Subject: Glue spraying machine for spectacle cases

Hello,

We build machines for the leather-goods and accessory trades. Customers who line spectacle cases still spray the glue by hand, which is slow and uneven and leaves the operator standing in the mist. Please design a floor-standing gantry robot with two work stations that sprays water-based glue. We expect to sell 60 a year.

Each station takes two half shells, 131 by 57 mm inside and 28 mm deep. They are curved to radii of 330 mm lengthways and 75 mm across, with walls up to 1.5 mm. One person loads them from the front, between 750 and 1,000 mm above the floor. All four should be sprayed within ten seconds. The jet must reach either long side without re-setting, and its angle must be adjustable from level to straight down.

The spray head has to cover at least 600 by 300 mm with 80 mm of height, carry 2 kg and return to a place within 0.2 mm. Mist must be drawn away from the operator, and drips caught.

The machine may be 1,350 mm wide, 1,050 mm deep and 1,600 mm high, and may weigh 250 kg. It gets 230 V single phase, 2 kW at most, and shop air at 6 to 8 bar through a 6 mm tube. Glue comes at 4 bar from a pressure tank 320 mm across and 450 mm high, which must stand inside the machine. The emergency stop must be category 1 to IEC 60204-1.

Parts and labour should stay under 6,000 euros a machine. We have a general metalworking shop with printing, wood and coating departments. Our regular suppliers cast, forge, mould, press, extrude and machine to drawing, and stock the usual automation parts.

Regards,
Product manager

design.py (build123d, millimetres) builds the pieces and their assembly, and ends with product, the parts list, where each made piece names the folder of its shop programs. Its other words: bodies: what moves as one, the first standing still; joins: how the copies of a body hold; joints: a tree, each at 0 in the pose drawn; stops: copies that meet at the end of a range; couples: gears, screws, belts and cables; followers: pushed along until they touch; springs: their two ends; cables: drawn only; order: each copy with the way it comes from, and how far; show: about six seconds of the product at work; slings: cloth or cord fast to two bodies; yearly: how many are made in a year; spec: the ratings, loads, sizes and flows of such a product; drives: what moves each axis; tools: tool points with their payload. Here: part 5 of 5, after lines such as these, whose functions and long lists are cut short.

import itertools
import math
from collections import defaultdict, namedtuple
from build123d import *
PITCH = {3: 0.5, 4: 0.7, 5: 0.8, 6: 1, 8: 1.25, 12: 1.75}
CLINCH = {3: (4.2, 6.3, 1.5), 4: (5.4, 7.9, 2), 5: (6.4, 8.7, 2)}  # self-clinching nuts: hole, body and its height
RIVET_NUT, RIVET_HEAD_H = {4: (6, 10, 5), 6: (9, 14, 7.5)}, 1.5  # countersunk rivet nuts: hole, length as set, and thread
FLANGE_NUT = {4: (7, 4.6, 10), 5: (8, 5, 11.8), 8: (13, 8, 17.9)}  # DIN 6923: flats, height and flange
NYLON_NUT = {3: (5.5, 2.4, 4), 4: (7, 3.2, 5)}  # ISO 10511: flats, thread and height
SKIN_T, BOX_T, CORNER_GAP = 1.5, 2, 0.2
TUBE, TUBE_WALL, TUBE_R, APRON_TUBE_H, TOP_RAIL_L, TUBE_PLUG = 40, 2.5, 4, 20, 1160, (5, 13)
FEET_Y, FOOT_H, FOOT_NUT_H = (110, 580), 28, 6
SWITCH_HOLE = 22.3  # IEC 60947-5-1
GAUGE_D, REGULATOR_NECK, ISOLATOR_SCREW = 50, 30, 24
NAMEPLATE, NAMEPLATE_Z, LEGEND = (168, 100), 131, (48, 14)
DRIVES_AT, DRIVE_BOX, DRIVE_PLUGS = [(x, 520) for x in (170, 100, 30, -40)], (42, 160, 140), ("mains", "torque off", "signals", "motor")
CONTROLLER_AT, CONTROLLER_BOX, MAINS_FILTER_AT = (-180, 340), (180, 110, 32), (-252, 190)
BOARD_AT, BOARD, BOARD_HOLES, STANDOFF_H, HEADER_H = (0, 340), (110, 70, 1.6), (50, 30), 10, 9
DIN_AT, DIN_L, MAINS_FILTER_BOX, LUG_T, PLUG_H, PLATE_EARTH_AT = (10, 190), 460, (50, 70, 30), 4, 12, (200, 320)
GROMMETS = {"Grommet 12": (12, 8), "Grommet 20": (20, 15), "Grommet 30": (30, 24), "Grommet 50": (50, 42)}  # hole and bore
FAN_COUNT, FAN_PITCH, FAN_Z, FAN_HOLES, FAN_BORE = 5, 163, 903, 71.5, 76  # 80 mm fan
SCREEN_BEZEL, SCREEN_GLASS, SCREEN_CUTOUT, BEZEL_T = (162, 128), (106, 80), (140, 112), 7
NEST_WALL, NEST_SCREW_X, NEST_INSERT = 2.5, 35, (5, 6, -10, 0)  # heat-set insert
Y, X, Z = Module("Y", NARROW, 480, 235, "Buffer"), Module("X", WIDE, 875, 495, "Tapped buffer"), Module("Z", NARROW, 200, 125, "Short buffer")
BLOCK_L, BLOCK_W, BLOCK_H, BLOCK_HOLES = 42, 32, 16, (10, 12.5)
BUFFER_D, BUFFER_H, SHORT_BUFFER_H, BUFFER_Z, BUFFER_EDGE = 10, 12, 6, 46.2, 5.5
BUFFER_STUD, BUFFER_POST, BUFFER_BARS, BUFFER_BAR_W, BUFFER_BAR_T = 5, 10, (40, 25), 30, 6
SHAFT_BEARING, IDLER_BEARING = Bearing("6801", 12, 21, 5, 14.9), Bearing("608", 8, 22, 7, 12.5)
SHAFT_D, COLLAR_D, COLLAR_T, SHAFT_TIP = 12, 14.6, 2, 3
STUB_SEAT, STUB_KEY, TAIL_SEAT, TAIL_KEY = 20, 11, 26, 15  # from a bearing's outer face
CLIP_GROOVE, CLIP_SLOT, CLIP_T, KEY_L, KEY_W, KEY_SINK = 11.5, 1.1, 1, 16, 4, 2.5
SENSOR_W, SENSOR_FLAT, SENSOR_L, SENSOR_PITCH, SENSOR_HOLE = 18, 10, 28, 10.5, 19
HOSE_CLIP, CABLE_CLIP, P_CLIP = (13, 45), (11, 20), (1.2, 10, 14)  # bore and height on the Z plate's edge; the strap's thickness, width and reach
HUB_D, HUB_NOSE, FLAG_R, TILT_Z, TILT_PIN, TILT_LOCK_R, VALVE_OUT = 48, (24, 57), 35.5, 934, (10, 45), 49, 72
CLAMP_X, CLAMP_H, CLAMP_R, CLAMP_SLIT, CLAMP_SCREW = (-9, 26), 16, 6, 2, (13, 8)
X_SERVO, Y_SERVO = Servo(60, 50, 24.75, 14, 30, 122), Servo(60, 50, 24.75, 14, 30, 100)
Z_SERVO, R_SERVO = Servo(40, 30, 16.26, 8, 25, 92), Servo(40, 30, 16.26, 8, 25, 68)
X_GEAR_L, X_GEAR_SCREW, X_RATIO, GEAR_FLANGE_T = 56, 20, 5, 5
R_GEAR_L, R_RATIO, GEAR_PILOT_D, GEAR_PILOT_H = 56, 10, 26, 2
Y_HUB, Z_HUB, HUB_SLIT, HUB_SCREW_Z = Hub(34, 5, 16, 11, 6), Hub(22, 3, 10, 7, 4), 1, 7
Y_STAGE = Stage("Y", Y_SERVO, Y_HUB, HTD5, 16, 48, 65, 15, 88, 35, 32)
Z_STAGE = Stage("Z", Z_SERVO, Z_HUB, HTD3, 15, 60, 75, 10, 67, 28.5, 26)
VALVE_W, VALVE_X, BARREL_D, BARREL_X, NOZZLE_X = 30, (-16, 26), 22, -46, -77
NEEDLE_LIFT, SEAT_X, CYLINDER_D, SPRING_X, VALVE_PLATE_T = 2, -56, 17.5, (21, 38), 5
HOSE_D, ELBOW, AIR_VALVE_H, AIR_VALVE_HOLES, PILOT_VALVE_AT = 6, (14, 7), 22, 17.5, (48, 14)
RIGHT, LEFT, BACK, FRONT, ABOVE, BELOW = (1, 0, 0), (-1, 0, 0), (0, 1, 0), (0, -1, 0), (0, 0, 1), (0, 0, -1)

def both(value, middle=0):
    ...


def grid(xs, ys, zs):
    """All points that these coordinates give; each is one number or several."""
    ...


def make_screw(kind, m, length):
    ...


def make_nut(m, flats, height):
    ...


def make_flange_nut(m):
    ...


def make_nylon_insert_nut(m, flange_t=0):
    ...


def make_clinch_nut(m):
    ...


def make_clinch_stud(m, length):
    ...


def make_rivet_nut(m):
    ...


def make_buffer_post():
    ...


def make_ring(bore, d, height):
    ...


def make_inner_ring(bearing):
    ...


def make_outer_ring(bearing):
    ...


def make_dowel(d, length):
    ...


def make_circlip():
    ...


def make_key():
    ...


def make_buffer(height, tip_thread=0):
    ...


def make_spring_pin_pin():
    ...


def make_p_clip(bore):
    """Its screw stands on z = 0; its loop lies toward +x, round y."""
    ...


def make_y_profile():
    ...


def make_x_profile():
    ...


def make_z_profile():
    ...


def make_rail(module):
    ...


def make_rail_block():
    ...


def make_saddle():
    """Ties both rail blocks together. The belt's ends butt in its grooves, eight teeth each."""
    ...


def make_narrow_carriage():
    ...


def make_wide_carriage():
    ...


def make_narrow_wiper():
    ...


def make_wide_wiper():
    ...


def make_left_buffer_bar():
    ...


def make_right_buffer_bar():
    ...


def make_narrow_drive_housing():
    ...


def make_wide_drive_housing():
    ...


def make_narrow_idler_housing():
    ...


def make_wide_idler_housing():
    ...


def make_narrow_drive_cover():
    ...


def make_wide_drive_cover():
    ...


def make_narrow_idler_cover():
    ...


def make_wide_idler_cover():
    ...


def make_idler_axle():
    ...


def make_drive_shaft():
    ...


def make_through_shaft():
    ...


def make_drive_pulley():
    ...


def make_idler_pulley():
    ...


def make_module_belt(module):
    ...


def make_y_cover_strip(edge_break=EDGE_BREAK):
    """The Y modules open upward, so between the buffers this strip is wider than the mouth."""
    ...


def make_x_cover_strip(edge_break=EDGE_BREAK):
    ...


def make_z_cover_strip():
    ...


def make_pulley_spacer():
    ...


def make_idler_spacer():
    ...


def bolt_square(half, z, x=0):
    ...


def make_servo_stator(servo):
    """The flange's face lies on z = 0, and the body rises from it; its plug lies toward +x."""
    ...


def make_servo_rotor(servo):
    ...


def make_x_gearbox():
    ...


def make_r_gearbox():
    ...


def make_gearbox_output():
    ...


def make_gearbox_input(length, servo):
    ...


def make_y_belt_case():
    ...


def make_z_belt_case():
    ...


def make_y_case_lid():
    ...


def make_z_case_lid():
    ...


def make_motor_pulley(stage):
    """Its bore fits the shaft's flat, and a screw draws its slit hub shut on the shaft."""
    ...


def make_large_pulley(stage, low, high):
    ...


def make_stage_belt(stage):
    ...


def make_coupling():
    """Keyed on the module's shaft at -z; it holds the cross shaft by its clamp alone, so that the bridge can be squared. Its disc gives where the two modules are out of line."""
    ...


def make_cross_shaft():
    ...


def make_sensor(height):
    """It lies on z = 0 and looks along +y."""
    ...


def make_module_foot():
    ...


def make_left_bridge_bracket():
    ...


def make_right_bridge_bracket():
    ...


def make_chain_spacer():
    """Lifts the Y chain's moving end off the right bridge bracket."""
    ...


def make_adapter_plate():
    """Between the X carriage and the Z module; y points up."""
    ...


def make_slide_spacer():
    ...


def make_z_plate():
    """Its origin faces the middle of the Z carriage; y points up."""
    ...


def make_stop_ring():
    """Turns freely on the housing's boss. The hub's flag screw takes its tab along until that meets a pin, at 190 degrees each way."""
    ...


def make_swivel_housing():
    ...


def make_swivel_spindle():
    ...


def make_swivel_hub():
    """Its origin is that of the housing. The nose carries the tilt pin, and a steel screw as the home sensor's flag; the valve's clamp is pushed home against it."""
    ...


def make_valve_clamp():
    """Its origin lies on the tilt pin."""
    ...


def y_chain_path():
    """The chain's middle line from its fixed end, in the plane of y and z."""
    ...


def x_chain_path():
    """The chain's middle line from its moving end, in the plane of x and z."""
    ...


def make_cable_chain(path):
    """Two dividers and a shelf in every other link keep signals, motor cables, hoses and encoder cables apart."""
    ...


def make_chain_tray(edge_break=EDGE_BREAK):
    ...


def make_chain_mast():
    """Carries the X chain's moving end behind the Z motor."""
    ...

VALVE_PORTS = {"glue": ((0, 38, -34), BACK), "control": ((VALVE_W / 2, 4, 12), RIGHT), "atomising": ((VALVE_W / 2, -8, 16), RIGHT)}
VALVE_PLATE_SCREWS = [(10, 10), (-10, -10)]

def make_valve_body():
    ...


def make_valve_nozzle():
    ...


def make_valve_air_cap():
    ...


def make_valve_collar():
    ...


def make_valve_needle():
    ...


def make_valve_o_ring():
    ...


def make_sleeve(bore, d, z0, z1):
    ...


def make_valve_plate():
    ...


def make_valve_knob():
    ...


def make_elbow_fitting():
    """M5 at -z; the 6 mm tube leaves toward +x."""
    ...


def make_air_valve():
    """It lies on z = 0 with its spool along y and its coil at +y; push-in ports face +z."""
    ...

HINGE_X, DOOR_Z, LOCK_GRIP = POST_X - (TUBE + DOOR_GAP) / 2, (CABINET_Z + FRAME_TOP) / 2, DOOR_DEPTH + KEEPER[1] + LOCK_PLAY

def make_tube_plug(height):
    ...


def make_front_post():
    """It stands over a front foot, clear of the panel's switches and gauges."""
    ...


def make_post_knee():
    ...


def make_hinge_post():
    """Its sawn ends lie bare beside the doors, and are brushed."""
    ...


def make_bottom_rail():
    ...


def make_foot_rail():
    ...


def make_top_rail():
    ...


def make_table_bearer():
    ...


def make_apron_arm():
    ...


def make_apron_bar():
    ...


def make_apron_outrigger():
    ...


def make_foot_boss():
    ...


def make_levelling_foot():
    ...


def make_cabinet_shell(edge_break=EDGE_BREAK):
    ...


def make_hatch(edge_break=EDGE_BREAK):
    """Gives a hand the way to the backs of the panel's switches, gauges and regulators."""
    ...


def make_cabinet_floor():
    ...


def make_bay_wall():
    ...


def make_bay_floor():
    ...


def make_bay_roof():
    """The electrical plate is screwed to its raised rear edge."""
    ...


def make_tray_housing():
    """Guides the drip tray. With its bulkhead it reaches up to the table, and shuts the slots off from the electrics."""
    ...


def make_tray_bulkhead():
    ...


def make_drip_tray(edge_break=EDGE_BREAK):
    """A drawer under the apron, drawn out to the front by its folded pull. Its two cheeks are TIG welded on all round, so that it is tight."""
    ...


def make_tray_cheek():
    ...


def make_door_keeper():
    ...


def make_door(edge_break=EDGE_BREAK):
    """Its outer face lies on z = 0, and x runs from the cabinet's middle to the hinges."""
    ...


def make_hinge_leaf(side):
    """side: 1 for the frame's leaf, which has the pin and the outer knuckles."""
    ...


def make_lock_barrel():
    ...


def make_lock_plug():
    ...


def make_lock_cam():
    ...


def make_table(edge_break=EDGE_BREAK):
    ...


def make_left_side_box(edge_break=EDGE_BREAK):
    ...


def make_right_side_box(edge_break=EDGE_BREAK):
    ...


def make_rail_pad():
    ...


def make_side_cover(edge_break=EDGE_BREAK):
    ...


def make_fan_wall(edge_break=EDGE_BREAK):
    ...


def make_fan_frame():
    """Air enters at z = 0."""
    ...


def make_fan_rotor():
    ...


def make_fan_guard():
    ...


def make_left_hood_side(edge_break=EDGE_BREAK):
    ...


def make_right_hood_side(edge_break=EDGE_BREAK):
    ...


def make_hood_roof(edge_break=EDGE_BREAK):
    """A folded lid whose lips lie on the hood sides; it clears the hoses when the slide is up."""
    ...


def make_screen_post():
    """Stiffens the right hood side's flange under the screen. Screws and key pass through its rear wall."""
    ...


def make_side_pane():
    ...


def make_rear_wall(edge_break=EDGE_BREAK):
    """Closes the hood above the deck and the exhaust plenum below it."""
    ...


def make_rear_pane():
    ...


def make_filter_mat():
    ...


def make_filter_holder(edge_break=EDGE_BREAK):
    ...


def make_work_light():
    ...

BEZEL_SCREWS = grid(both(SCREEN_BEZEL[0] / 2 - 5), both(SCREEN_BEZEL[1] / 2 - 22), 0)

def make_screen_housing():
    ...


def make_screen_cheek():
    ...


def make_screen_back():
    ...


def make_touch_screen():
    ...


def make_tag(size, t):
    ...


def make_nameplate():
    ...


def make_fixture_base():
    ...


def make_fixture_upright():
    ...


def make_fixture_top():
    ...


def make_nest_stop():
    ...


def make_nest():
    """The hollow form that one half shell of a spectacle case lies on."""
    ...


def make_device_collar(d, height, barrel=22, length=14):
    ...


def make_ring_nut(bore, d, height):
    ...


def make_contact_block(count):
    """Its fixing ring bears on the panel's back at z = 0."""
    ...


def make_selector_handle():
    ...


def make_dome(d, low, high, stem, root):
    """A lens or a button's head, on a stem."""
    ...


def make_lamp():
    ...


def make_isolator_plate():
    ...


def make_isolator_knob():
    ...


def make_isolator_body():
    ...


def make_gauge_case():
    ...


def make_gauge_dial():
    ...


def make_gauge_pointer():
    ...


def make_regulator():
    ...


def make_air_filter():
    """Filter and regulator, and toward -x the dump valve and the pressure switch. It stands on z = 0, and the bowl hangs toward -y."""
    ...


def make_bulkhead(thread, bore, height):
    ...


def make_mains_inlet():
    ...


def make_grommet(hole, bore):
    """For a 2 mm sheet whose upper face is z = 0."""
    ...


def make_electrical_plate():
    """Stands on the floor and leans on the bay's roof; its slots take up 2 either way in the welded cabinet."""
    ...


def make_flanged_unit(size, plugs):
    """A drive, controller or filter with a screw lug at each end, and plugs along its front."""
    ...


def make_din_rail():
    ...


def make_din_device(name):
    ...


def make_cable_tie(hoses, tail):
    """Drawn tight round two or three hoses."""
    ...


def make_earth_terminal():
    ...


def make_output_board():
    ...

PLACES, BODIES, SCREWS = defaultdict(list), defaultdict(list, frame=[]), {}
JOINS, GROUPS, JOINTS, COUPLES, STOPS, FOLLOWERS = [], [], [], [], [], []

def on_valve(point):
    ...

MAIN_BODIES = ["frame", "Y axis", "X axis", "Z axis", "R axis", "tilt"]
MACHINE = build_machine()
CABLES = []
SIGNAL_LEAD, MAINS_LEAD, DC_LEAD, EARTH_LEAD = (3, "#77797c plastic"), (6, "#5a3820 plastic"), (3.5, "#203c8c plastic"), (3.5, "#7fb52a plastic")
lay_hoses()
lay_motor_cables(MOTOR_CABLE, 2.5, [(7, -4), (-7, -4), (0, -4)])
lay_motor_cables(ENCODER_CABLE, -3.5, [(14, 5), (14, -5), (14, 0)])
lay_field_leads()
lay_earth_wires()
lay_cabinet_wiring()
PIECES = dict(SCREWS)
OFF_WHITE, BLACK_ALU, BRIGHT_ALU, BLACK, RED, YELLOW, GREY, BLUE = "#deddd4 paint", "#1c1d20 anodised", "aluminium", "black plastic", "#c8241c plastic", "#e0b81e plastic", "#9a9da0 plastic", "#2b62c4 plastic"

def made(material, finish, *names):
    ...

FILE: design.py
def bought(sold_as, *parts, **more):
    """parts: name, material, finish, grams, and threads if it has any."""
    for name, material, finish, grams, *threads in parts:
        PIECES[name] = {"bought": sold_as, "material": material, "finish": finish, "grams": grams, **({"threads": sum(threads, [])} if threads else {}), **more}


def threads(points, face, d, depth, pitch=None, male=False):
    return [{"male": male, "d": d, "pitch": pitch or PITCH[d], "from": p, "to": tuple(Vector(p) - Vector(face) * depth)} for p in points]


def barrel_thread(d, top, depth):
    return threads([(0, 0, top)], ABOVE, d, depth, 1, male=True)


def nut_thread(d, height, low=0):
    return threads([(0, 0, low)], BELOW, d, height, 1)


made("mild steel S235", OFF_WHITE, "Bottom rail", "Front post", "Post knee", "Foot rail", "Hinge post", "Foot boss", "Top rail", "Table bearer", "Door keeper", "Apron arm", "Apron bar", "Apron outrigger", "Table", "Rail pad",
     "Screen post", "Screen back")
made("steel DC01", OFF_WHITE, "Cabinet floor", "Bay wall", "Bay floor", "Bay roof", "Cabinet shell", "Door", "Left side box", "Right side box", "Side cover", "Fan wall",
     "Left hood side", "Right hood side", "Rear wall", "Filter holder", "Screen housing", "Screen cheek", "Hatch", "Tray housing", "Tray bulkhead", "Hood roof")
made("mild steel S235", "zinc steel", "Stop ring")
made("galvanised steel DX51D", "zinc steel", "Electrical plate")
made("stainless steel 304", "stainless steel", "Drip tray", "Tray cheek")
made("acrylic", "#1660e8 plastic", "Side pane", "Rear pane")
made("aluminium 6063-T6", BLACK_ALU, "Y profile")
made("aluminium 6063-T6", BRIGHT_ALU, "X profile", "Z profile")
made("aluminium 6061-T6", BLACK_ALU, "Narrow drive housing", "Narrow idler housing", "Wide drive housing", "Wide idler housing", "Narrow carriage", "Wide carriage", "Saddle", "Module foot",
     "Left bridge bracket", "Right bridge bracket", "Adapter plate", "Slide spacer", "Chain spacer", "Y belt case", "Left buffer bar", "Right buffer bar")
made("aluminium 6061-T6", BRIGHT_ALU, "Z belt case", "Z plate", "Swivel housing", "Swivel hub", "Valve clamp", "Fixture base", "Fixture upright", "Fixture top", "Nest stop")
made("aluminium 5052-H32", BLACK_ALU, "Narrow drive cover", "Narrow idler cover", "Wide drive cover", "Wide idler cover", "X cover strip", "Y cover strip", "Y case lid", "Chain mast")
made("aluminium 5052-H32", BRIGHT_ALU, "Z cover strip", "Z case lid", "Chain tray")
made("aluminium 5052-H32", "#14707a paint", "Nameplate")
made("rubber NBR", "black rubber", "Narrow wiper", "Wide wiper")
made("PA12", BLACK, "Nest")
made("steel C45", "blackened steel", "Drive shaft", "Through shaft", "Swivel spindle", "Idler axle", "Pulley spacer", "Idler spacer")
made("stainless steel 304", "stainless steel", "Cross shaft")
made("FR4", "green", "Output board")

PIECES.update({name: {"bought": standard} for name, standard in {
    "Thin nut M12": "ISO4035 M12", "Tilt pin": "ISO2338 10x45", "Nest insert": "INSERT M5x10", "Clinch stud M4": "STUD M4x12", "Clinch stud M5": "STUD M5x10", "Standoff": "STANDOFF M3x12",
    **{f"Clinch nut M{m}": f"CLINCH M{m}" for m in CLINCH}, **{f"Nylon-insert nut M{m}": f"ISO10511 M{m}" for m in NYLON_NUT},
    **{f"Bearing {size.name} {ring} ring": f"BEARING {size.name}" for size in (SHAFT_BEARING, IDLER_BEARING) for ring in ("inner", "outer")}}.items()})
for m, grams in ((4, 1.5), (5, 2.1), (8, 7.9)):
    bought(f"serrated flange nut M{m}, class 8, zinc plated", (f"Flange nut M{m}", "steel", "zinc steel", grams, threads([(0, 0, 0)], BELOW, m, FLANGE_NUT[m][1])))
for (m, (_, length, thread)), grams in zip(RIVET_NUT.items(), (1.3, 3.8)):
    bought(f"blind rivet nut M{m}, countersunk head, wall 1.5 to 3.5, steel", (f"Rivet nut M{m}", "steel", "zinc steel", grams, threads([(0, 0, -length)], BELOW, m, thread)))
BUFFER_THREAD = threads([(0, 0, 0)], ABOVE, 3, BUFFER_STUD, male=True)
bought("round standoff 10 x 10, M3 male and female, steel", (f"Buffer post {BUFFER_POST}", "steel", "zinc steel", 6, BUFFER_THREAD, threads([(0, 0, BUFFER_POST)], ABOVE, 3, BUFFER_STUD + 1)))
bought("polyurethane stop buffer 10 x 12, 90 Shore A, steel stud M3", ("Buffer", "polyurethane rubber", BLUE, 1.8, BUFFER_THREAD))
bought("polyurethane stop buffer 10 x 6, 90 Shore A, steel stud M3", ("Short buffer", "polyurethane rubber", BLUE, 1.2, BUFFER_THREAD))
bought("polyurethane stop buffer 10 x 12, 90 Shore A, steel stud and steel insert M3", ("Tapped buffer", "polyurethane rubber", BLUE, 2.2, BUFFER_THREAD, threads([(0, 0, BUFFER_H)], ABOVE, 3, BUFFER_STUD)))
bought("slotted spring pin ISO 8752 4 x 16, heavy duty, 11.24 kN", ("Stop pin", "spring steel", "blackened steel", 0.933))
for name, (bore, _) in (("Hose clip", HOSE_CLIP), ("Cable clip", CABLE_CLIP)):
    bought(f"nylon P-clip {bore}, for an M4 screw", (name, "PA6", BLACK, 1))
bought("nylon-insert lock nut M4 with a plain flange of 10", ("Flange lock nut M4", "steel", "zinc steel", 1.6, threads([(0, 0, 0)], BELOW, 4, 4)))
bought("ribbed end plug for tube 40 x 40 x 2.5", ("Square tube plug", "polyethylene", BLACK, 9))
bought("ribbed end plug for tube 40 x 20 x 2.5", ("Flat tube plug", "polyethylene", BLACK, 5))
bought("parallel key DIN 6885 A 4 x 4 x 16", ("Key", "steel", "steel", 1.9))
bought("shaft circlip DIN 471 12 x 1", ("Circlip", "spring steel", "blackened steel", 0.5), flexible=True)
bought("timing pulley HTD 5M, 20 teeth, keyed bore 12, steel C45", ("Drive pulley", "steel C45", "blackened steel", 81))  # on X its key bears 54 MPa, and 163 at peak
bought("toothed idler pulley HTD 5M, 20 teeth", ("Idler pulley", "aluminium", BRIGHT_ALU, 25))
bought("timing pulley HTD 5M, 48 teeth, keyed and recessed bore 12", ("Y large pulley", "aluminium", BRIGHT_ALU, 195))
bought("timing pulley HTD 3M, 60 teeth, keyed and recessed bore 12", ("Z large pulley", "aluminium", BRIGHT_ALU, 74))
bought("flexible disc coupling 12 x 12, clamp hubs, one keyway, 6 N m, 12 N m peak, 1 degree", ("Coupling", "aluminium", BRIGHT_ALU, 85))
for module in (X, Y, Z):
    bought(f"profile rail and carriage miniature 15, {module.length - 2} long", (f"{module.name} rail", "bearing steel", "steel", round(1.07 * module.length)),
           (f"{module.name} rail block", "bearing steel", "steel", 60, threads(grid(both(BLOCK_HOLES[0]), both(BLOCK_HOLES[1]), BLOCK_H), ABOVE, 3, 4.5)))
    bought(f"steel-cord polyurethane timing belt HTD 5M, 15 wide, cut {2 * module.length + 220} long", (f"{module.name} belt", "polyurethane rubber", "black rubber", round(0.14 * module.length)), flexible=True)
for stage, pulley_grams, belt_grams in ((Y_STAGE, 80, 17), (Z_STAGE, 26, 6)):
    bought(f"timing pulley HTD {stage.form.pitch}M, {stage.small} teeth, clamp hub, D-bore {stage.servo.shaft}, steel C45",
           (f"{stage.name} motor pulley", "steel C45", "blackened steel", pulley_grams, threads([(-stage.hub.out, -HUB_SLIT / 2, HUB_SCREW_Z)], BACK, stage.hub.m, stage.hub.length - stage.hub.seat + 1)))
    bought(f"timing belt HTD {stage.teeth * stage.form.pitch}-{stage.form.pitch}M, {stage.belt} wide", (f"{stage.name} stage belt", "rubber", "black rubber", belt_grams), flexible=True)
for axis, rating, stator_grams, rotor_grams in (("X", "400 W 1.27 N m", 1150, 330), ("Y", "400 W 1.27 N m", 950, 290), ("Z", "100 W 0.32 N m with 24 V holding brake 0.32 N m", 520, 110), ("R", "100 W 0.32 N m", 380, 85)):
    bought(f"AC servo motor {rating}, 3000 rpm, 17-bit encoder ({axis} axis)", (f"{axis} motor stator", "aluminium", BLACK_ALU, stator_grams), (f"{axis} motor rotor", "steel", "steel", rotor_grams))
bought("planetary gearbox 5:1 with keyed hollow output", ("X gearbox", "aluminium", BLACK_ALU, 480, threads(bolt_square(X_SERVO.bolt, X_GEAR_L), ABOVE, 4, 2 * GEAR_FLANGE_T)),
       ("X gearbox output", "steel", "steel", 47), ("X gearbox input", "steel", "steel", 47))
bought("planetary gearbox 10:1 with keyed hollow output", ("R gearbox", "aluminium", BRIGHT_ALU, 260), ("R gearbox output", "steel", "steel", 47), ("R gearbox input", "steel", "steel", 60))
bought("inductive proximity home sensor 24 V NPN, range 4 mm, 18 square", ("Sensor", "ABS", "#e8502a plastic", 20))
bought("inductive proximity home sensor 24 V NPN, range 4 mm, flat", ("Flat sensor", "ABS", "#e8502a plastic", 12))
bought("inductive proximity limit sensor 24 V NPN, range 4 mm, flat, normally closed", ("Limit sensor", "ABS", BLACK, 12))
bought("cable chain 18 x 38, 13 links, with dividers", ("Y cable chain", "PA6", BLACK, 95))
bought("cable chain 18 x 38, 29 links, with dividers", ("X cable chain", "PA6", BLACK, 205))
bought("pneumatic needle spray valve with spring-return air cylinder, bore 17.5, 3.5 to 6 bar, nozzle 1.0",
       ("Valve body", "stainless steel", "stainless steel", 330, *[threads([port], face, 5, 4.5) for port, face in VALVE_PORTS.values()], threads(grid(both(CLAMP_SCREW[1]), VALVE_W / 2, CLAMP_SCREW[0]), BACK, 5, 7),
        threads([(*p, VALVE_X[1]) for p in VALVE_PLATE_SCREWS], ABOVE, 4, 7), nut_thread(8, 6, BARREL_X), barrel_thread(BARREL_D, BARREL_X + 4, 4)),
       ("Valve nozzle", "stainless steel", "stainless steel", 7, barrel_thread(8, BARREL_X + 6, 6)), ("Valve air cap", "stainless steel", "stainless steel", 18),
       ("Valve collar", "stainless steel", "stainless steel", 9, nut_thread(BARREL_D, 4, BARREL_X)), ("Valve needle", "stainless steel", "stainless steel", 13),
       ("Valve O-ring", "rubber FKM", "black rubber", 0.2), ("Valve packing", "PTFE", "white plastic", 1), ("Valve spring", "stainless steel", "stainless steel", 1.2),
       ("Valve plate", "aluminium", BRIGHT_ALU, 14, nut_thread(10, 8, SPRING_X[1] - 3)), ("Valve knob", "stainless steel", "stainless steel", 25, barrel_thread(10, SPRING_X[1] + 7, 7)))
bought("swivelling push-in elbow M5, tube 6", ("Elbow fitting", "stainless steel", BLACK, 8, threads([(0, 0, 0)], ABOVE, 5, 4, male=True)))
bought("3/2 solenoid valve 24 V 3 W, push-in 6", ("Solenoid valve", "aluminium", BLACK_ALU, 75))
bought("air filter regulator G1/4, 10 bar in, locked at 5 bar, with gauge, 3/2 dump valve 24 V 3 W, pressure switch and three push-in outlets",
       ("Air filter", "aluminium", GREY, 620, threads(grid(both(14), 0, 0), BELOW, 4, 8)))
bought("panel air regulator 0.5 to 7 bar with back flow, push-in 6", ("Regulator", "aluminium", BLACK, 190, barrel_thread(REGULATOR_NECK, 10, 10)), ("Regulator nut", "PA6", BLACK, 4, nut_thread(REGULATOR_NECK, 8)))
bought("panel pressure gauge 50, 0 to 10 bar, back entry", ("Gauge case", "steel", "chrome", 95, barrel_thread(GAUGE_D, 0, 26)), ("Gauge dial", "aluminium", "white paint", 2),
       ("Gauge pointer", "aluminium", BLACK, 0.1), ("Gauge nut", "PA6", BLACK, 5, nut_thread(GAUGE_D, 6)))
bought("bulkhead push-in union M16, tube 6", ("Air inlet", "brass", "chrome", 35, barrel_thread(16, 0, 10)), ("Air inlet nut", "brass", "chrome", 5, nut_thread(16, 4)))
bought("keyed circular mains inlet, 3-pole 250 V 16 A", ("Mains inlet", "zinc", "chrome", 30, barrel_thread(20, 0, 10)), ("Mains inlet nut", "brass", "chrome", 6, nut_thread(20, 4)))
bought("metal-collar selector switch for a 22.3 hole, off and on, 24 V 3 A", ("Selector collar", "zinc", "chrome", 25, barrel_thread(22, 0, 14)), ("Selector handle", "PA6", BLACK, 5),
       ("Selector contacts", "PA6", GREY, 22, nut_thread(22, 13)))
bought("pilot lamp 22 mm, red LED 24 V 0.5 W", ("Lamp", "PC", "#f03420 plastic", 22, barrel_thread(22, 0, 46)), ("Lamp nut", "PA6", BLACK, 2, nut_thread(22, 8)))
bought("panel push button 12 mm, 1 NO", ("Reset button body", "brass", "chrome", 10, barrel_thread(12, 0, 20)), ("Reset button cap", "PA6", BLACK, 0.2), ("Reset button nut", "brass", "chrome", 1, nut_thread(12, 2.5)))
bought("latching emergency stop button, red mushroom head 40, for a 22.3 hole, two opening contacts", ("Stop button collar", "PA6", BLACK, 14, barrel_thread(22, 0, 14)), ("Stop button head", "PA6", RED, 16),
       ("Stop button contacts", "PA6", GREY, 34, nut_thread(22, 13)))
bought("yellow backing disc 56", ("Stop button disc", "ABS", YELLOW, 2))
bought("rotary mains isolator switch, 2-pole 250 V 25 A, lockable", ("Isolator body", "PA6", GREY, 150, threads(bolt_square(ISOLATOR_SCREW, -SKIN_T), ABOVE, 4, 10)),
       ("Isolator plate", "PA6", YELLOW, 24), ("Isolator knob", "PA6", RED, 30))
bought("self-adhesive legend plate 48 x 14", ("Legend plate", "ABS", GREY, 0.7))
bought("nylon cable tie 3.6, tail left on", ("Long cable tie", "PA6", BLACK, 0.6), flexible=True)
bought("nylon cable tie 3.6, tail cut", ("Cable tie", "PA6", BLACK, 0.3), flexible=True)
bought("ring terminal M5, 2.5 mm2", ("Earth terminal", "copper", "zinc steel", 1.6))
bought("axial fan 80 x 80 x 25 with brushless motor, 24 V 2.4 W, 64 m3/h", ("Fan frame", "PBT-GF30", BLACK, 45), ("Fan rotor", "PBT-GF30", BLACK, 40))
bought("wire finger guard 80", ("Fan guard", "steel", "chrome", 15))
bought("LED batten light 24 V 14 W", ("Work light", "PC", "white plastic", 260))
bought("glass-fibre paint-stop mat 720 x 120 x 18", ("Filter mat", "felt", "#cfe0cf plastic", 40))
bought("colour touch screen 24 V 5 W, RS-485", ("Touch screen", "ABS", "#45474a plastic", 420, threads(BEZEL_SCREWS, BELOW, 3, 5)), ("Screen glass", "glass", "#a9c4ee plastic", 11))
bought("AC servo drive 230 V 400 W, 2.8 A, 8.5 A peak, two-channel safe torque off", ("Servo drive 400 W", "ABS", BLACK, 900))
bought("AC servo drive 230 V 100 W, 1.1 A, 3.3 A peak, two-channel safe torque off, brake output", ("Servo drive 100 W", "ABS", BLACK, 800))
bought("four-axis motion controller 24 V 8 W, 16 inputs, 16 outputs", ("Motion controller", "steel", GREY, 650))
bought("mains interference filter 250 V 10 A", ("Mains filter", "steel", "zinc steel", 220))
bought("top-hat rail power supply 230 V to 24 V 6.5 A 150 W, with input fuse and current limit", ("Power supply", "aluminium", BRIGHT_ALU, 600))
bought(f"top-hat rail EN 60715 35 x 7.5 x {DIN_L}", ("DIN rail", "steel", "zinc steel", 163))
bought("circuit breaker 2-pole 230 V C10", ("Circuit breaker", "PA6", "white plastic", 210))
bought("contactor 3-pole 12 A with mirror contact, coil 24 V 3 W", ("Contactor", "PA6", GREY, 380))
bought("two-channel safety relay 24 V 2 W, four safe contacts, two of them off-delayed by 0.3 s, monitored reset", ("Safety relay", "PA6", YELLOW, 320))
bought("row of 24 rail terminal blocks 2.5 mm2, with bridges", ("Terminal blocks", "PA6", GREY, 210))
bought("row of 5 protective earth rail terminal blocks 4 mm2", ("Earth blocks", "PA6", EARTH_LEAD[1], 70))
bought("levelling foot M12 x 50, base 50", ("Levelling foot", "steel", "zinc steel", 150, threads([(0, 0, 50)], ABOVE, 12, 50, male=True)))
bought("cam lock 19 x 16, cam 35", ("Lock barrel", "zinc", "chrome", 18, barrel_thread(19, 0, 16)), ("Lock plug", "zinc", "chrome", 17, threads([(0, 0, -LOCK_GRIP - 1.8)], BELOW, 4, 9.8)),
       ("Lock cam", "steel", "zinc steel", 9), ("Lock nut", "steel", "zinc steel", 3, nut_thread(19, 3)))
bought("butt hinge 50 x 58", ("Hinge frame leaf", "stainless steel", "stainless steel", 37), ("Hinge door leaf", "stainless steel", "stainless steel", 25))
for name, (hole, bore) in GROMMETS.items():
    bought(f"rubber grommet {hole} x {bore}, 2 mm panel", (name, "rubber", "black rubber", round(hole / 12, 1)), flexible=True)


def copies(name, shape):
    return [place * shape for place in PLACES[name]]


if __name__ == "__main__":
    assembly = Compound(children=[
        *copies("Bottom rail", make_bottom_rail()),  # Bottom rail
        *copies("Foot rail", make_foot_rail()),  # Foot rail
        *copies("Front post", make_front_post()),  # Front post
        *copies("Hinge post", make_hinge_post()),  # Hinge post
        *copies("Foot boss", make_foot_boss()),  # Foot boss
        *copies("Cabinet floor", make_cabinet_floor()),  # Cabinet floor
        *copies("Clinch nut M5", make_clinch_nut(5)),  # Clinch nut M5
        *copies("Bay wall", make_bay_wall()),  # Bay wall
        *copies("Bay floor", make_bay_floor()),  # Bay floor
        *copies("Bay roof", make_bay_roof()),  # Bay roof
        *copies("Cabinet shell", make_cabinet_shell()),  # Cabinet shell
        *copies("Clinch nut M3", make_clinch_nut(3)),  # Clinch nut M3
        *copies("Clinch nut M4", make_clinch_nut(4)),  # Clinch nut M4
        *copies("Tray housing", make_tray_housing()),  # Tray housing
        *copies("Tray bulkhead", make_tray_bulkhead()),  # Tray bulkhead
        *copies("Post knee", make_post_knee()),  # Post knee
        *copies("Top rail", make_top_rail()),  # Top rail
        *copies("Table bearer", make_table_bearer()),  # Table bearer
        *copies("Door keeper", make_door_keeper()),  # Door keeper
        *copies("Apron arm", make_apron_arm()),  # Apron arm
        *copies("Apron bar", make_apron_bar()),  # Apron bar
        *copies("Apron outrigger", make_apron_outrigger()),  # Apron outrigger
        *copies("Rivet nut M6", make_rivet_nut(6)),  # Rivet nut M6
        *copies("Rivet nut M4", make_rivet_nut(4)),  # Rivet nut M4
        *copies("Square tube plug", make_tube_plug(TUBE)),  # Square tube plug
        *copies("Flat tube plug", make_tube_plug(APRON_TUBE_H)),  # Flat tube plug
        *copies("Levelling foot", make_levelling_foot()),  # Levelling foot
        *copies("Thin nut M12", make_nut(12, 18, FOOT_NUT_H)),  # Thin nut M12
        *copies("Grommet 20", make_grommet(*GROMMETS["Grommet 20"])),  # Grommet 20
        *copies("Gauge case", make_gauge_case()),  # Gauge case
        *copies("Gauge dial", make_gauge_dial()),  # Gauge dial
        *copies("Gauge pointer", make_gauge_pointer()),  # Gauge pointer
        *copies("Gauge nut", make_ring_nut(GAUGE_D, 58, 6)),  # Gauge nut
        *copies("Regulator", make_regulator()),  # Regulator
        *copies("Regulator nut", make_ring_nut(REGULATOR_NECK, 38, 8)),  # Regulator nut
        *copies("Selector collar", make_device_collar(29, 7)),  # Selector collar
        *copies("Selector handle", make_selector_handle()),  # Selector handle
        *copies("Selector contacts", make_contact_block(1)),  # Selector contacts
        *copies("Lamp", make_lamp()),  # Lamp
        *copies("Lamp nut", make_ring_nut(22, 29, 8)),  # Lamp nut
        *copies("Reset button body", make_device_collar(15, 3, 12, 20)),  # Reset button body
        *copies("Reset button cap", make_dome(10, 4, 6, 8, -10)),  # Reset button cap
        *copies("Reset button nut", make_nut(12, 14, 2.5)),  # Reset button nut
        *copies("Isolator body", make_isolator_body()),  # Isolator body
        *copies("Isolator plate", make_isolator_plate()),  # Isolator plate
        *copies("Isolator knob", make_isolator_knob()),  # Isolator knob
        *copies("Legend plate", make_tag(LEGEND, 1)),  # Legend plate
        *copies("Nameplate", make_nameplate()),  # Nameplate
        *copies("Mains inlet", make_mains_inlet()),  # Mains inlet
        *copies("Mains inlet nut", make_nut(20, 24, 4)),  # Mains inlet nut
        *copies("Air inlet", make_bulkhead(16, HOSE_D, 14)),  # Air inlet
        *copies("Air inlet nut", make_nut(16, 20, 4)),  # Air inlet nut
        *copies("Air filter", make_air_filter()),  # Air filter
        *copies("Solenoid valve", make_air_valve()),  # Solenoid valve
        *copies("Nylon-insert nut M3", make_nylon_insert_nut(3)),  # Nylon-insert nut M3
        *copies("Earth terminal", make_earth_terminal()),  # Earth terminal
        *copies("Electrical plate", make_electrical_plate()),  # Electrical plate
        *copies("Standoff", make_ring(3, CLINCH[3][0], BOX_T + STANDOFF_H)),  # Standoff
        *copies("Clinch stud M5", make_clinch_stud(5, 10)),  # Clinch stud M5
        *copies("Flange nut M5", make_flange_nut(5)),  # Flange nut M5
        *copies("Servo drive 400 W", make_flanged_unit(DRIVE_BOX, len(DRIVE_PLUGS))),  # Servo drive 400 W
        *copies("Servo drive 100 W", make_flanged_unit(DRIVE_BOX, len(DRIVE_PLUGS))),  # Servo drive 100 W
        *copies("Motion controller", make_flanged_unit(CONTROLLER_BOX, 2)),  # Motion controller
        *copies("Mains filter", make_flanged_unit(MAINS_FILTER_BOX, 2)),  # Mains filter
        *copies("DIN rail", make_din_rail()),  # DIN rail
        *copies("Circuit breaker", make_din_device("Circuit breaker")),  # Circuit breaker
        *copies("Contactor", make_din_device("Contactor")),  # Contactor
        *copies("Safety relay", make_din_device("Safety relay")),  # Safety relay
        *copies("Terminal blocks", make_din_device("Terminal blocks")),  # Terminal blocks
        *copies("Earth blocks", make_din_device("Earth blocks")),  # Earth blocks
        *copies("Power supply", make_din_device("Power supply")),  # Power supply
        *copies("Output board", make_output_board()),  # Output board
        *copies("Drip tray", make_drip_tray()),  # Drip tray
        *copies("Tray cheek", make_tray_cheek()),  # Tray cheek
        *copies("Door", make_door()),  # Door
        *copies("Lock barrel", make_lock_barrel()),  # Lock barrel
        *copies("Lock plug", make_lock_plug()),  # Lock plug
        *copies("Lock nut", make_nut(19, 22, 3)),  # Lock nut
        *copies("Hinge frame leaf", make_hinge_leaf(1)),  # Hinge frame leaf
        *copies("Hinge door leaf", make_hinge_leaf(-1)),  # Hinge door leaf
        *copies("Lock cam", make_lock_cam()),  # Lock cam

        *copies("Table", make_table()),  # Table
        *copies("Fixture top", make_fixture_top()),  # Fixture top
        *copies("Nest", make_nest()),  # Nest
        *copies("Nest insert", make_sleeve(*NEST_INSERT)),  # Nest insert
        *copies("Nest stop", make_nest_stop()),  # Nest stop
        *copies("Fixture upright", make_fixture_upright()),  # Fixture upright
        *copies("Fixture base", make_fixture_base()),  # Fixture base
        *copies("Left side box", make_left_side_box()),  # Left side box
        *copies("Rail pad", make_rail_pad()),  # Rail pad
        *copies("Left hood side", make_left_hood_side()),  # Left hood side
        *copies("Clinch stud M4", make_clinch_stud(4, 12)),  # Clinch stud M4
        *copies("Side pane", make_side_pane()),  # Side pane
        *copies("Flange lock nut M4", make_nylon_insert_nut(4, flange_t=0.8)),  # Flange lock nut M4
        *copies("Flange nut M8", make_flange_nut(8)),  # Flange nut M8
        *copies("Right side box", make_right_side_box()),  # Right side box
        *copies("Right hood side", make_right_hood_side()),  # Right hood side
        *copies("Screen post", make_screen_post()),  # Screen post
        *copies("Grommet 30", make_grommet(*GROMMETS["Grommet 30"])),  # Grommet 30
        *copies("Grommet 50", make_grommet(*GROMMETS["Grommet 50"])),  # Grommet 50
        *copies("Grommet 12", make_grommet(*GROMMETS["Grommet 12"])),  # Grommet 12
        *copies("Stop button disc", make_ring(SWITCH_HOLE, 56, 1)),  # Stop button disc
        *copies("Stop button collar", make_device_collar(29, 10)),  # Stop button collar
        *copies("Stop button head", make_dome(40, 15, 31, 18, -6)),  # Stop button head
        *copies("Stop button contacts", make_contact_block(2)),  # Stop button contacts
        *copies("Fan wall", make_fan_wall()),  # Fan wall
        *copies("Fan frame", make_fan_frame()),  # Fan frame
        *copies("Fan rotor", make_fan_rotor()),  # Fan rotor
        *copies("Fan guard", make_fan_guard()),  # Fan guard
        *copies("Nylon-insert nut M4", make_nylon_insert_nut(4)),  # Nylon-insert nut M4
        *copies("Y profile", make_y_profile()),  # Y profile
        *copies("Y rail", make_rail(Y)),  # Y rail
        *copies("Y rail block", make_rail_block()),  # Y rail block
        *copies("Saddle", make_saddle()),  # Saddle
        *copies("Narrow drive housing", make_narrow_drive_housing()),  # Narrow drive housing
        *copies("Buffer post 10", make_buffer_post()),  # Buffer post 10
        *copies("Buffer", make_buffer(BUFFER_H)),  # Buffer
        *copies("Narrow idler housing", make_narrow_idler_housing()),  # Narrow idler housing
        *copies("Drive pulley", make_drive_pulley()),  # Drive pulley
        *copies("Drive shaft", make_drive_shaft()),  # Drive shaft
        *copies("Bearing 6801 inner ring", make_inner_ring(SHAFT_BEARING)),  # Bearing 6801 inner ring
        *copies("Bearing 6801 outer ring", make_outer_ring(SHAFT_BEARING)),  # Bearing 6801 outer ring
        *copies("Pulley spacer", make_pulley_spacer()),  # Pulley spacer
        *copies("Key", make_key()),  # Key
        *copies("Circlip", make_circlip()),  # Circlip
        *copies("Idler pulley", make_idler_pulley()),  # Idler pulley
        *copies("Bearing 608 inner ring", make_inner_ring(IDLER_BEARING)),  # Bearing 608 inner ring
        *copies("Bearing 608 outer ring", make_outer_ring(IDLER_BEARING)),  # Bearing 608 outer ring
        *copies("Idler spacer", make_idler_spacer()),  # Idler spacer
        *copies("Idler axle", make_idler_axle()),  # Idler axle
        *copies("Y belt", make_module_belt(Y)),  # Y belt
        *copies("Narrow carriage", make_narrow_carriage()),  # Narrow carriage
        *copies("Narrow wiper", make_narrow_wiper()),  # Narrow wiper
        *copies("Y cover strip", make_y_cover_strip()),  # Y cover strip
        *copies("Narrow drive cover", make_narrow_drive_cover()),  # Narrow drive cover
        *copies("Narrow idler cover", make_narrow_idler_cover()),  # Narrow idler cover
        *copies("Module foot", make_module_foot()),  # Module foot
        *copies("Through shaft", make_through_shaft()),  # Through shaft
        *copies("Flat sensor", make_sensor(SENSOR_FLAT)),  # Flat sensor
        *copies("Y belt case", make_y_belt_case()),  # Y belt case
        *copies("Y motor stator", make_servo_stator(Y_SERVO)),  # Y motor stator
        *copies("Y motor rotor", make_servo_rotor(Y_SERVO)),  # Y motor rotor
        *copies("Y motor pulley", make_motor_pulley(Y_STAGE)),  # Y motor pulley
        *copies("Flange nut M4", make_flange_nut(4)),  # Flange nut M4
        *copies("Y large pulley", make_large_pulley(Y_STAGE, COLLAR_T, TAIL_SEAT)),  # Y large pulley
        *copies("Y stage belt", make_stage_belt(Y_STAGE)),  # Y stage belt
        *copies("Y case lid", make_y_case_lid()),  # Y case lid
        *copies("Coupling", make_coupling()),  # Coupling
        *copies("Cross shaft", make_cross_shaft()),  # Cross shaft
        *copies("X profile", make_x_profile()),  # X profile
        *copies("X rail", make_rail(X)),  # X rail
        *copies("X rail block", make_rail_block()),  # X rail block
        *copies("Wide drive housing", make_wide_drive_housing()),  # Wide drive housing
        *copies("Tapped buffer", make_buffer(BUFFER_H, BUFFER_STUD)),  # Tapped buffer
        *copies("Left buffer bar", make_left_buffer_bar()),  # Left buffer bar
        *copies("Wide idler housing", make_wide_idler_housing()),  # Wide idler housing
        *copies("Right buffer bar", make_right_buffer_bar()),  # Right buffer bar
        *copies("X belt", make_module_belt(X)),  # X belt
        *copies("Wide carriage", make_wide_carriage()),  # Wide carriage
        *copies("Wide wiper", make_wide_wiper()),  # Wide wiper
        *copies("X cover strip", make_x_cover_strip()),  # X cover strip
        *copies("Wide drive cover", make_wide_drive_cover()),  # Wide drive cover
        *copies("Wide idler cover", make_wide_idler_cover()),  # Wide idler cover
        *copies("X gearbox", make_x_gearbox()),  # X gearbox
        *copies("X gearbox output", make_gearbox_output()),  # X gearbox output
        *copies("X gearbox input", make_gearbox_input(X_GEAR_L, X_SERVO)),  # X gearbox input
        *copies("X motor stator", make_servo_stator(X_SERVO)),  # X motor stator
        *copies("X motor rotor", make_servo_rotor(X_SERVO)),  # X motor rotor
        *copies("Sensor", make_sensor(SENSOR_W)),  # Sensor
        *copies("Limit sensor", make_sensor(SENSOR_FLAT)),  # Limit sensor
        *copies("Left bridge bracket", make_left_bridge_bracket()),  # Left bridge bracket
        *copies("Right bridge bracket", make_right_bridge_bracket()),  # Right bridge bracket
        *copies("Chain tray", make_chain_tray()),  # Chain tray
        *copies("Z profile", make_z_profile()),  # Z profile
        *copies("Z rail", make_rail(Z)),  # Z rail
        *copies("Z rail block", make_rail_block()),  # Z rail block
        *copies("Short buffer", make_buffer(SHORT_BUFFER_H)),  # Short buffer
        *copies("Z belt", make_module_belt(Z)),  # Z belt
        *copies("Z cover strip", make_z_cover_strip()),  # Z cover strip
        *copies("Z belt case", make_z_belt_case()),  # Z belt case
        *copies("Z motor stator", make_servo_stator(Z_SERVO)),  # Z motor stator
        *copies("Z motor rotor", make_servo_rotor(Z_SERVO)),  # Z motor rotor
        *copies("Z motor pulley", make_motor_pulley(Z_STAGE)),  # Z motor pulley
        *copies("Z large pulley", make_large_pulley(Z_STAGE, CLIP_SLOT, STUB_SEAT)),  # Z large pulley
        *copies("Z stage belt", make_stage_belt(Z_STAGE)),  # Z stage belt
        *copies("Z case lid", make_z_case_lid()),  # Z case lid
        *copies("Adapter plate", make_adapter_plate()),  # Adapter plate
        *copies("Chain mast", make_chain_mast()),  # Chain mast
        *copies("Slide spacer", make_slide_spacer()),  # Slide spacer
        *copies("Swivel housing", make_swivel_housing()),  # Swivel housing
        *copies("Swivel spindle", make_swivel_spindle()),  # Swivel spindle
        *copies("Stop pin", make_spring_pin_pin()),  # Stop pin
        *copies("Stop ring", make_stop_ring()),  # Stop ring
        *copies("Swivel hub", make_swivel_hub()),  # Swivel hub
        *copies("Tilt pin", make_dowel(*TILT_PIN)),  # Tilt pin
        *copies("R gearbox", make_r_gearbox()),  # R gearbox
        *copies("R gearbox output", make_gearbox_output()),  # R gearbox output
        *copies("R gearbox input", make_gearbox_input(R_GEAR_L, R_SERVO)),  # R gearbox input
        *copies("R motor stator", make_servo_stator(R_SERVO)),  # R motor stator
        *copies("R motor rotor", make_servo_rotor(R_SERVO)),  # R motor rotor
        *copies("Z plate", make_z_plate()),  # Z plate
        *copies("Hose clip", make_p_clip(HOSE_CLIP[0])),  # Hose clip
        *copies("Cable clip", make_p_clip(CABLE_CLIP[0])),  # Cable clip
        *copies("Valve body", make_valve_body()),  # Valve body
        *copies("Valve nozzle", make_valve_nozzle()),  # Valve nozzle
        *copies("Valve air cap", make_valve_air_cap()),  # Valve air cap
        *copies("Valve collar", make_valve_collar()),  # Valve collar
        *copies("Valve packing", make_sleeve(3, 8, -4, 8)),  # Valve packing
        *copies("Valve needle", make_valve_needle()),  # Valve needle
        *copies("Valve O-ring", make_valve_o_ring()),  # Valve O-ring
        *copies("Valve spring", make_sleeve(6, 8, *SPRING_X)),  # Valve spring
        *copies("Valve plate", make_valve_plate()),  # Valve plate
        *copies("Valve knob", make_valve_knob()),  # Valve knob
        *copies("Elbow fitting", make_elbow_fitting()),  # Elbow fitting
        *copies("Valve clamp", make_valve_clamp()),  # Valve clamp
        *copies("Chain spacer", make_chain_spacer()),  # Chain spacer
        *copies("Y cable chain", make_cable_chain(y_chain_path())),  # Y cable chain
        *copies("X cable chain", make_cable_chain(x_chain_path())),  # X cable chain
        *copies("Rear wall", make_rear_wall()),  # Rear wall
        *copies("Rear pane", make_rear_pane()),  # Rear pane
        *copies("Filter mat", make_filter_mat()),  # Filter mat
        *copies("Filter holder", make_filter_holder()),  # Filter holder
        *copies("Work light", make_work_light()),  # Work light
        *copies("Hood roof", make_hood_roof()),  # Hood roof
        *copies("Screen housing", make_screen_housing()),  # Screen housing
        *copies("Screen cheek", make_screen_cheek()),  # Screen cheek
        *copies("Touch screen", make_touch_screen()),  # Touch screen
        *copies("Screen glass", make_tag(SCREEN_GLASS, 0.5)),  # Screen glass
        *copies("Screen back", make_screen_back()),  # Screen back
        *copies("Side cover", make_side_cover()),  # Side cover
        *copies("Hatch", make_hatch()),  # Hatch
        *copies("Long cable tie", make_cable_tie(2, 55)),  # Long cable tie
        *copies("Cable tie", make_cable_tie(3, 0)),  # Cable tie
        *copies("Countersunk screw M4x16", make_screw("countersunk", 4, 16)),  # Countersunk screw M4x16
        *copies("Button screw M3x6", make_screw("button", 3, 6)),  # Button screw M3x6
        *copies("Button screw M4x8", make_screw("button", 4, 8)),  # Button screw M4x8
        *copies("Button screw M3x30", make_screw("button", 3, 30)),  # Button screw M3x30
        *copies("Button screw M5x8", make_screw("button", 5, 8)),  # Button screw M5x8
        *copies("Button screw M4x10", make_screw("button", 4, 10)),  # Button screw M4x10
        *copies("Button screw M4x6", make_screw("button", 4, 6)),  # Button screw M4x6
        *copies("Button screw M4x12", make_screw("button", 4, 12)),  # Button screw M4x12
        *copies("Button screw M4x8, thread lock", make_screw("button", 4, 8)),  # Button screw M4x8, thread lock
        *copies("Cap screw M5x20", make_screw("cap", 5, 20)),  # Cap screw M5x20
        *copies("Cap screw M4x20", make_screw("cap", 4, 20)),  # Cap screw M4x20
        *copies("Countersunk screw M4x60", make_screw("countersunk", 4, 60)),  # Countersunk screw M4x60
        *copies("Cap screw M5x16", make_screw("cap", 5, 16)),  # Cap screw M5x16
        *copies("Countersunk screw M6x20", make_screw("countersunk", 6, 20)),  # Countersunk screw M6x20
        *copies("Button screw M8x16", make_screw("button", 8, 16)),  # Button screw M8x16
        *copies("Button screw M4x35", make_screw("button", 4, 35)),  # Button screw M4x35
        *copies("Cap screw M3x10", make_screw("cap", 3, 10)),  # Cap screw M3x10
        *copies("Cap screw M4x16", make_screw("cap", 4, 16)),  # Cap screw M4x16
        *copies("Cap screw M3x16", make_screw("cap", 3, 16)),  # Cap screw M3x16
        *copies("Button screw M3x8", make_screw("button", 3, 8)),  # Button screw M3x8
        *copies("Button screw M3x30, thread lock", make_screw("button", 3, 30)),  # Button screw M3x30, thread lock
        *copies("Countersunk screw M4x12", make_screw("countersunk", 4, 12)),  # Countersunk screw M4x12
        *copies("Button screw M3x16", make_screw("button", 3, 16)),  # Button screw M3x16
        *copies("Countersunk screw M4x10", make_screw("countersunk", 4, 10)),  # Countersunk screw M4x10
        *copies("Cap screw M5x16, thread lock", make_screw("cap", 5, 16)),  # Cap screw M5x16, thread lock
        *copies("Cap screw M3x10, thread lock", make_screw("cap", 3, 10)),  # Cap screw M3x10, thread lock
        *copies("Button screw M3x8, thread lock", make_screw("button", 3, 8)),  # Button screw M3x8, thread lock
        *copies("Button screw M3x10, thread lock", make_screw("button", 3, 10)),  # Button screw M3x10, thread lock
        *copies("Button screw M4x10, thread lock", make_screw("button", 4, 10)),  # Button screw M4x10, thread lock
        *copies("Button screw M4x20, thread lock", make_screw("button", 4, 20)),  # Button screw M4x20, thread lock
        *copies("Button screw M3x35, thread lock", make_screw("button", 3, 35)),  # Button screw M3x35, thread lock
        *copies("Cap screw M4x10", make_screw("cap", 4, 10)),  # Cap screw M4x10
        *copies("Button screw M3x25", make_screw("button", 3, 25)),  # Button screw M3x25
        *copies("Button screw M5x16", make_screw("button", 5, 16)),  # Button screw M5x16
        *copies("Cap screw M5x12", make_screw("cap", 5, 12)),  # Cap screw M5x12
        *copies("Cap screw M6x10, thread lock", make_screw("cap", 6, 10)),  # Cap screw M6x10, thread lock
        *copies("Set screw M5x6, thread lock", make_screw("set", 5, 6)),  # Set screw M5x6, thread lock
        *copies("Cap screw M4x70", make_screw("cap", 4, 70)),  # Cap screw M4x70
        *copies("Cap screw M5x22", make_screw("cap", 5, 22)),  # Cap screw M5x22
        *copies("Cap screw M5x45", make_screw("cap", 5, 45)),  # Cap screw M5x45
        *copies("Countersunk screw M5x20", make_screw("countersunk", 5, 20)),  # Countersunk screw M5x20
        *copies("Button screw M5x10", make_screw("button", 5, 10)),  # Button screw M5x10
    ])


def servo_drive(axis, rated, speed, **more):
    return {"joint": f"{axis} axis", "by": [f"{axis} motor stator-1", f"{axis} motor rotor-1"], "rated": rated, "peak": round(3 * rated, 1), "speed": speed, **more}


# The jet runs along the crown of each of the four nests, from 50 away: swivel, Y, and X from and to
SPRAY_TILT, SPRAY_Z, PASSES = 45, 40, [(90, -72, -324, -194), (90, -72, 4, 134), (-90, -156, 278, 148), (-90, -156, -50, -180)]


def spray_cycle():
    moves = [({"Z axis": SPRAY_Z, "tilt": SPRAY_TILT}, 0.4)]  # the tilt is set by hand before the shift
    for swivel, y, start, end in PASSES:
        moves += [({"X axis": start, "Y axis": y, "R axis": swivel}, 0.7), ({"needle": NEEDLE_LIFT}, 0.05), ({"X axis": end}, 0.4), ({"needle": 0}, 0.05)]
    moves += [({"X axis": 0, "Y axis": 0, "R axis": 0}, 0.9), ({"Z axis": 0, "tilt": 0}, 0.4)]
    return [{"move": {**move, **{f"fan {k}": 360 * step for k in range(1, FAN_COUNT + 1)}}, "seconds": seconds} for step, (move, seconds) in enumerate(moves, 1)]


product = {
    "name": "Two-station gantry glue spraying robot",
    "yearly": 60,
    "pieces": PIECES,
    "bodies": dict(BODIES),
    "joins": JOINS,
    "joints": sorted(JOINTS, key=lambda joint: [*MAIN_BODIES, joint["on"]].index(joint["on"])),
    "stops": STOPS,
    "couples": COUPLES,
    "followers": FOLLOWERS,  # R homes by turning to its stop at a tenth of its torque, and back to the flag
    "slings": [["Y cable chain-1", "frame", "Y axis"], ["X cable chain-1", "Y axis", "X axis"]],  # link chains that roll and never come taut
    "springs": [{"copy": "Valve spring-1", "from": ["needle", on_valve((0, 0, SPRING_X[0]))], "to": ["tilt", on_valve((0, 0, SPRING_X[1]))]}],
    # Motor torque times the ratio at 94 %, rounded down; for the slides, over the pulley's radius of 15.9. Slide and payload weigh 49 N, and the Z brake holds 80 N
    "drives": [servo_drive("Y", 225, 600), servo_drive("X", 370, 600), servo_drive("Z", 75, 300, brake=True), servo_drive("R", 2.9, 360),
               {"joint": "needle", "by": ["Valve body-1", "Valve needle-1"], "rated": 80, "peak": 135, "speed": 200},  # the piston at 3.5 and 6 bar, before its spring
               *[{"joint": f"fan {k}", "by": [f"Fan frame-{k}", f"Fan rotor-{k}"], "rated": 0.004, "peak": 0.008, "speed": 18000} for k in range(1, FAN_COUNT + 1)]],
    # The controller keeps the valve off the fixtures, side boxes and fan wall: at the ends of X, and where Y is over 75, it allows only part of the swivel
    "tools": [{"on": "Valve nozzle-1", "at": on_valve((0, 0, NOZZLE_X)), "payload_kg": 2}],
    # 230 V 50 Hz, 10 A: inlet, isolator, C10 breaker, filter, terminals; from there to the 24 V supply, and through two contactors in series to the four drives.
    # Earth: the inlet to its own screw in the floor; from screws beside it to the plate, both doors and the earth blocks; from these to each drive, the supply, the filter and the bridge;
    # from each drive to its motor in the power cable. Masked pads under the screws bond the other panels.
    # 24 V, 6.5 A, from the supply: controller 0.35 A, screen 0.2 A, safety relay, contactors and dump valve 0.5 A, light 0.6 A, lamp, and the output board 1.1 A behind its 2 A fuse.
    # X and Y motors (2.8 A, 8.5 A peak): 400 W drives; Z and R motors (1.1 A, 3.3 A peak): 100 W drives. Each has a 6.5 mm power cable of 0.5 mm2 cores and a 4.5 mm encoder cable of two pairs.
    # Z brake 0.3 A: board output 3, which the Z drive commands, by two more cores of the Z power cable. Control air valve and atomising valve 0.13 A each: outputs 1 and 2. Five fans 0.5 A: output 4.
    # Seven home and limit sensors, the pressure switch and four selectors: controller inputs, 3 mm leads; the fifth selector switches the light. Screen: RS-485 and 24 V from the controller, behind its post.
    # Stop button (two channels): safety relay, stop category 1 of IEC 60204-1. At once it drops the feed of outputs 1 to 3 and the dump valve, and signals the controller, which halts the axes;
    # 0.3 s later, with the Z brake closed, its delayed contacts take the torque off all drives and drop both contactors. The fans run on.
    # The reset button lies in series with the mirror contacts of both contactors, so that a welded one bars the reset.
    # Air: inlet, filter, 5 bar regulator, dump valve; from there to the control air valve, and through the panel's regulators to the atomising valve and the tank. The dump valve vents all three.
    # A cable of several cores is drawn to the first of its terminals, and the ties that hold the cables at the chains' ends are left out
    "cables": CABLES,
    "order": GROUPS + MACHINE.steps,
    "show": spray_cycle(),
    "spec": {
        "grams": 206000,
        "volts": 230,
        "watts": 2000,
        "flows": [{"of": "water-based glue", "bar": 4, "in": on_valve(Vector(VALVE_PORTS["glue"][0]) - Vector(0, 8, 0)), "out": on_valve((0, 0, NOZZLE_X + 1)), "open": {"needle": NEEDLE_LIFT}, "shut": {"needle": 0}, "bore": 0.5}],
    },
}
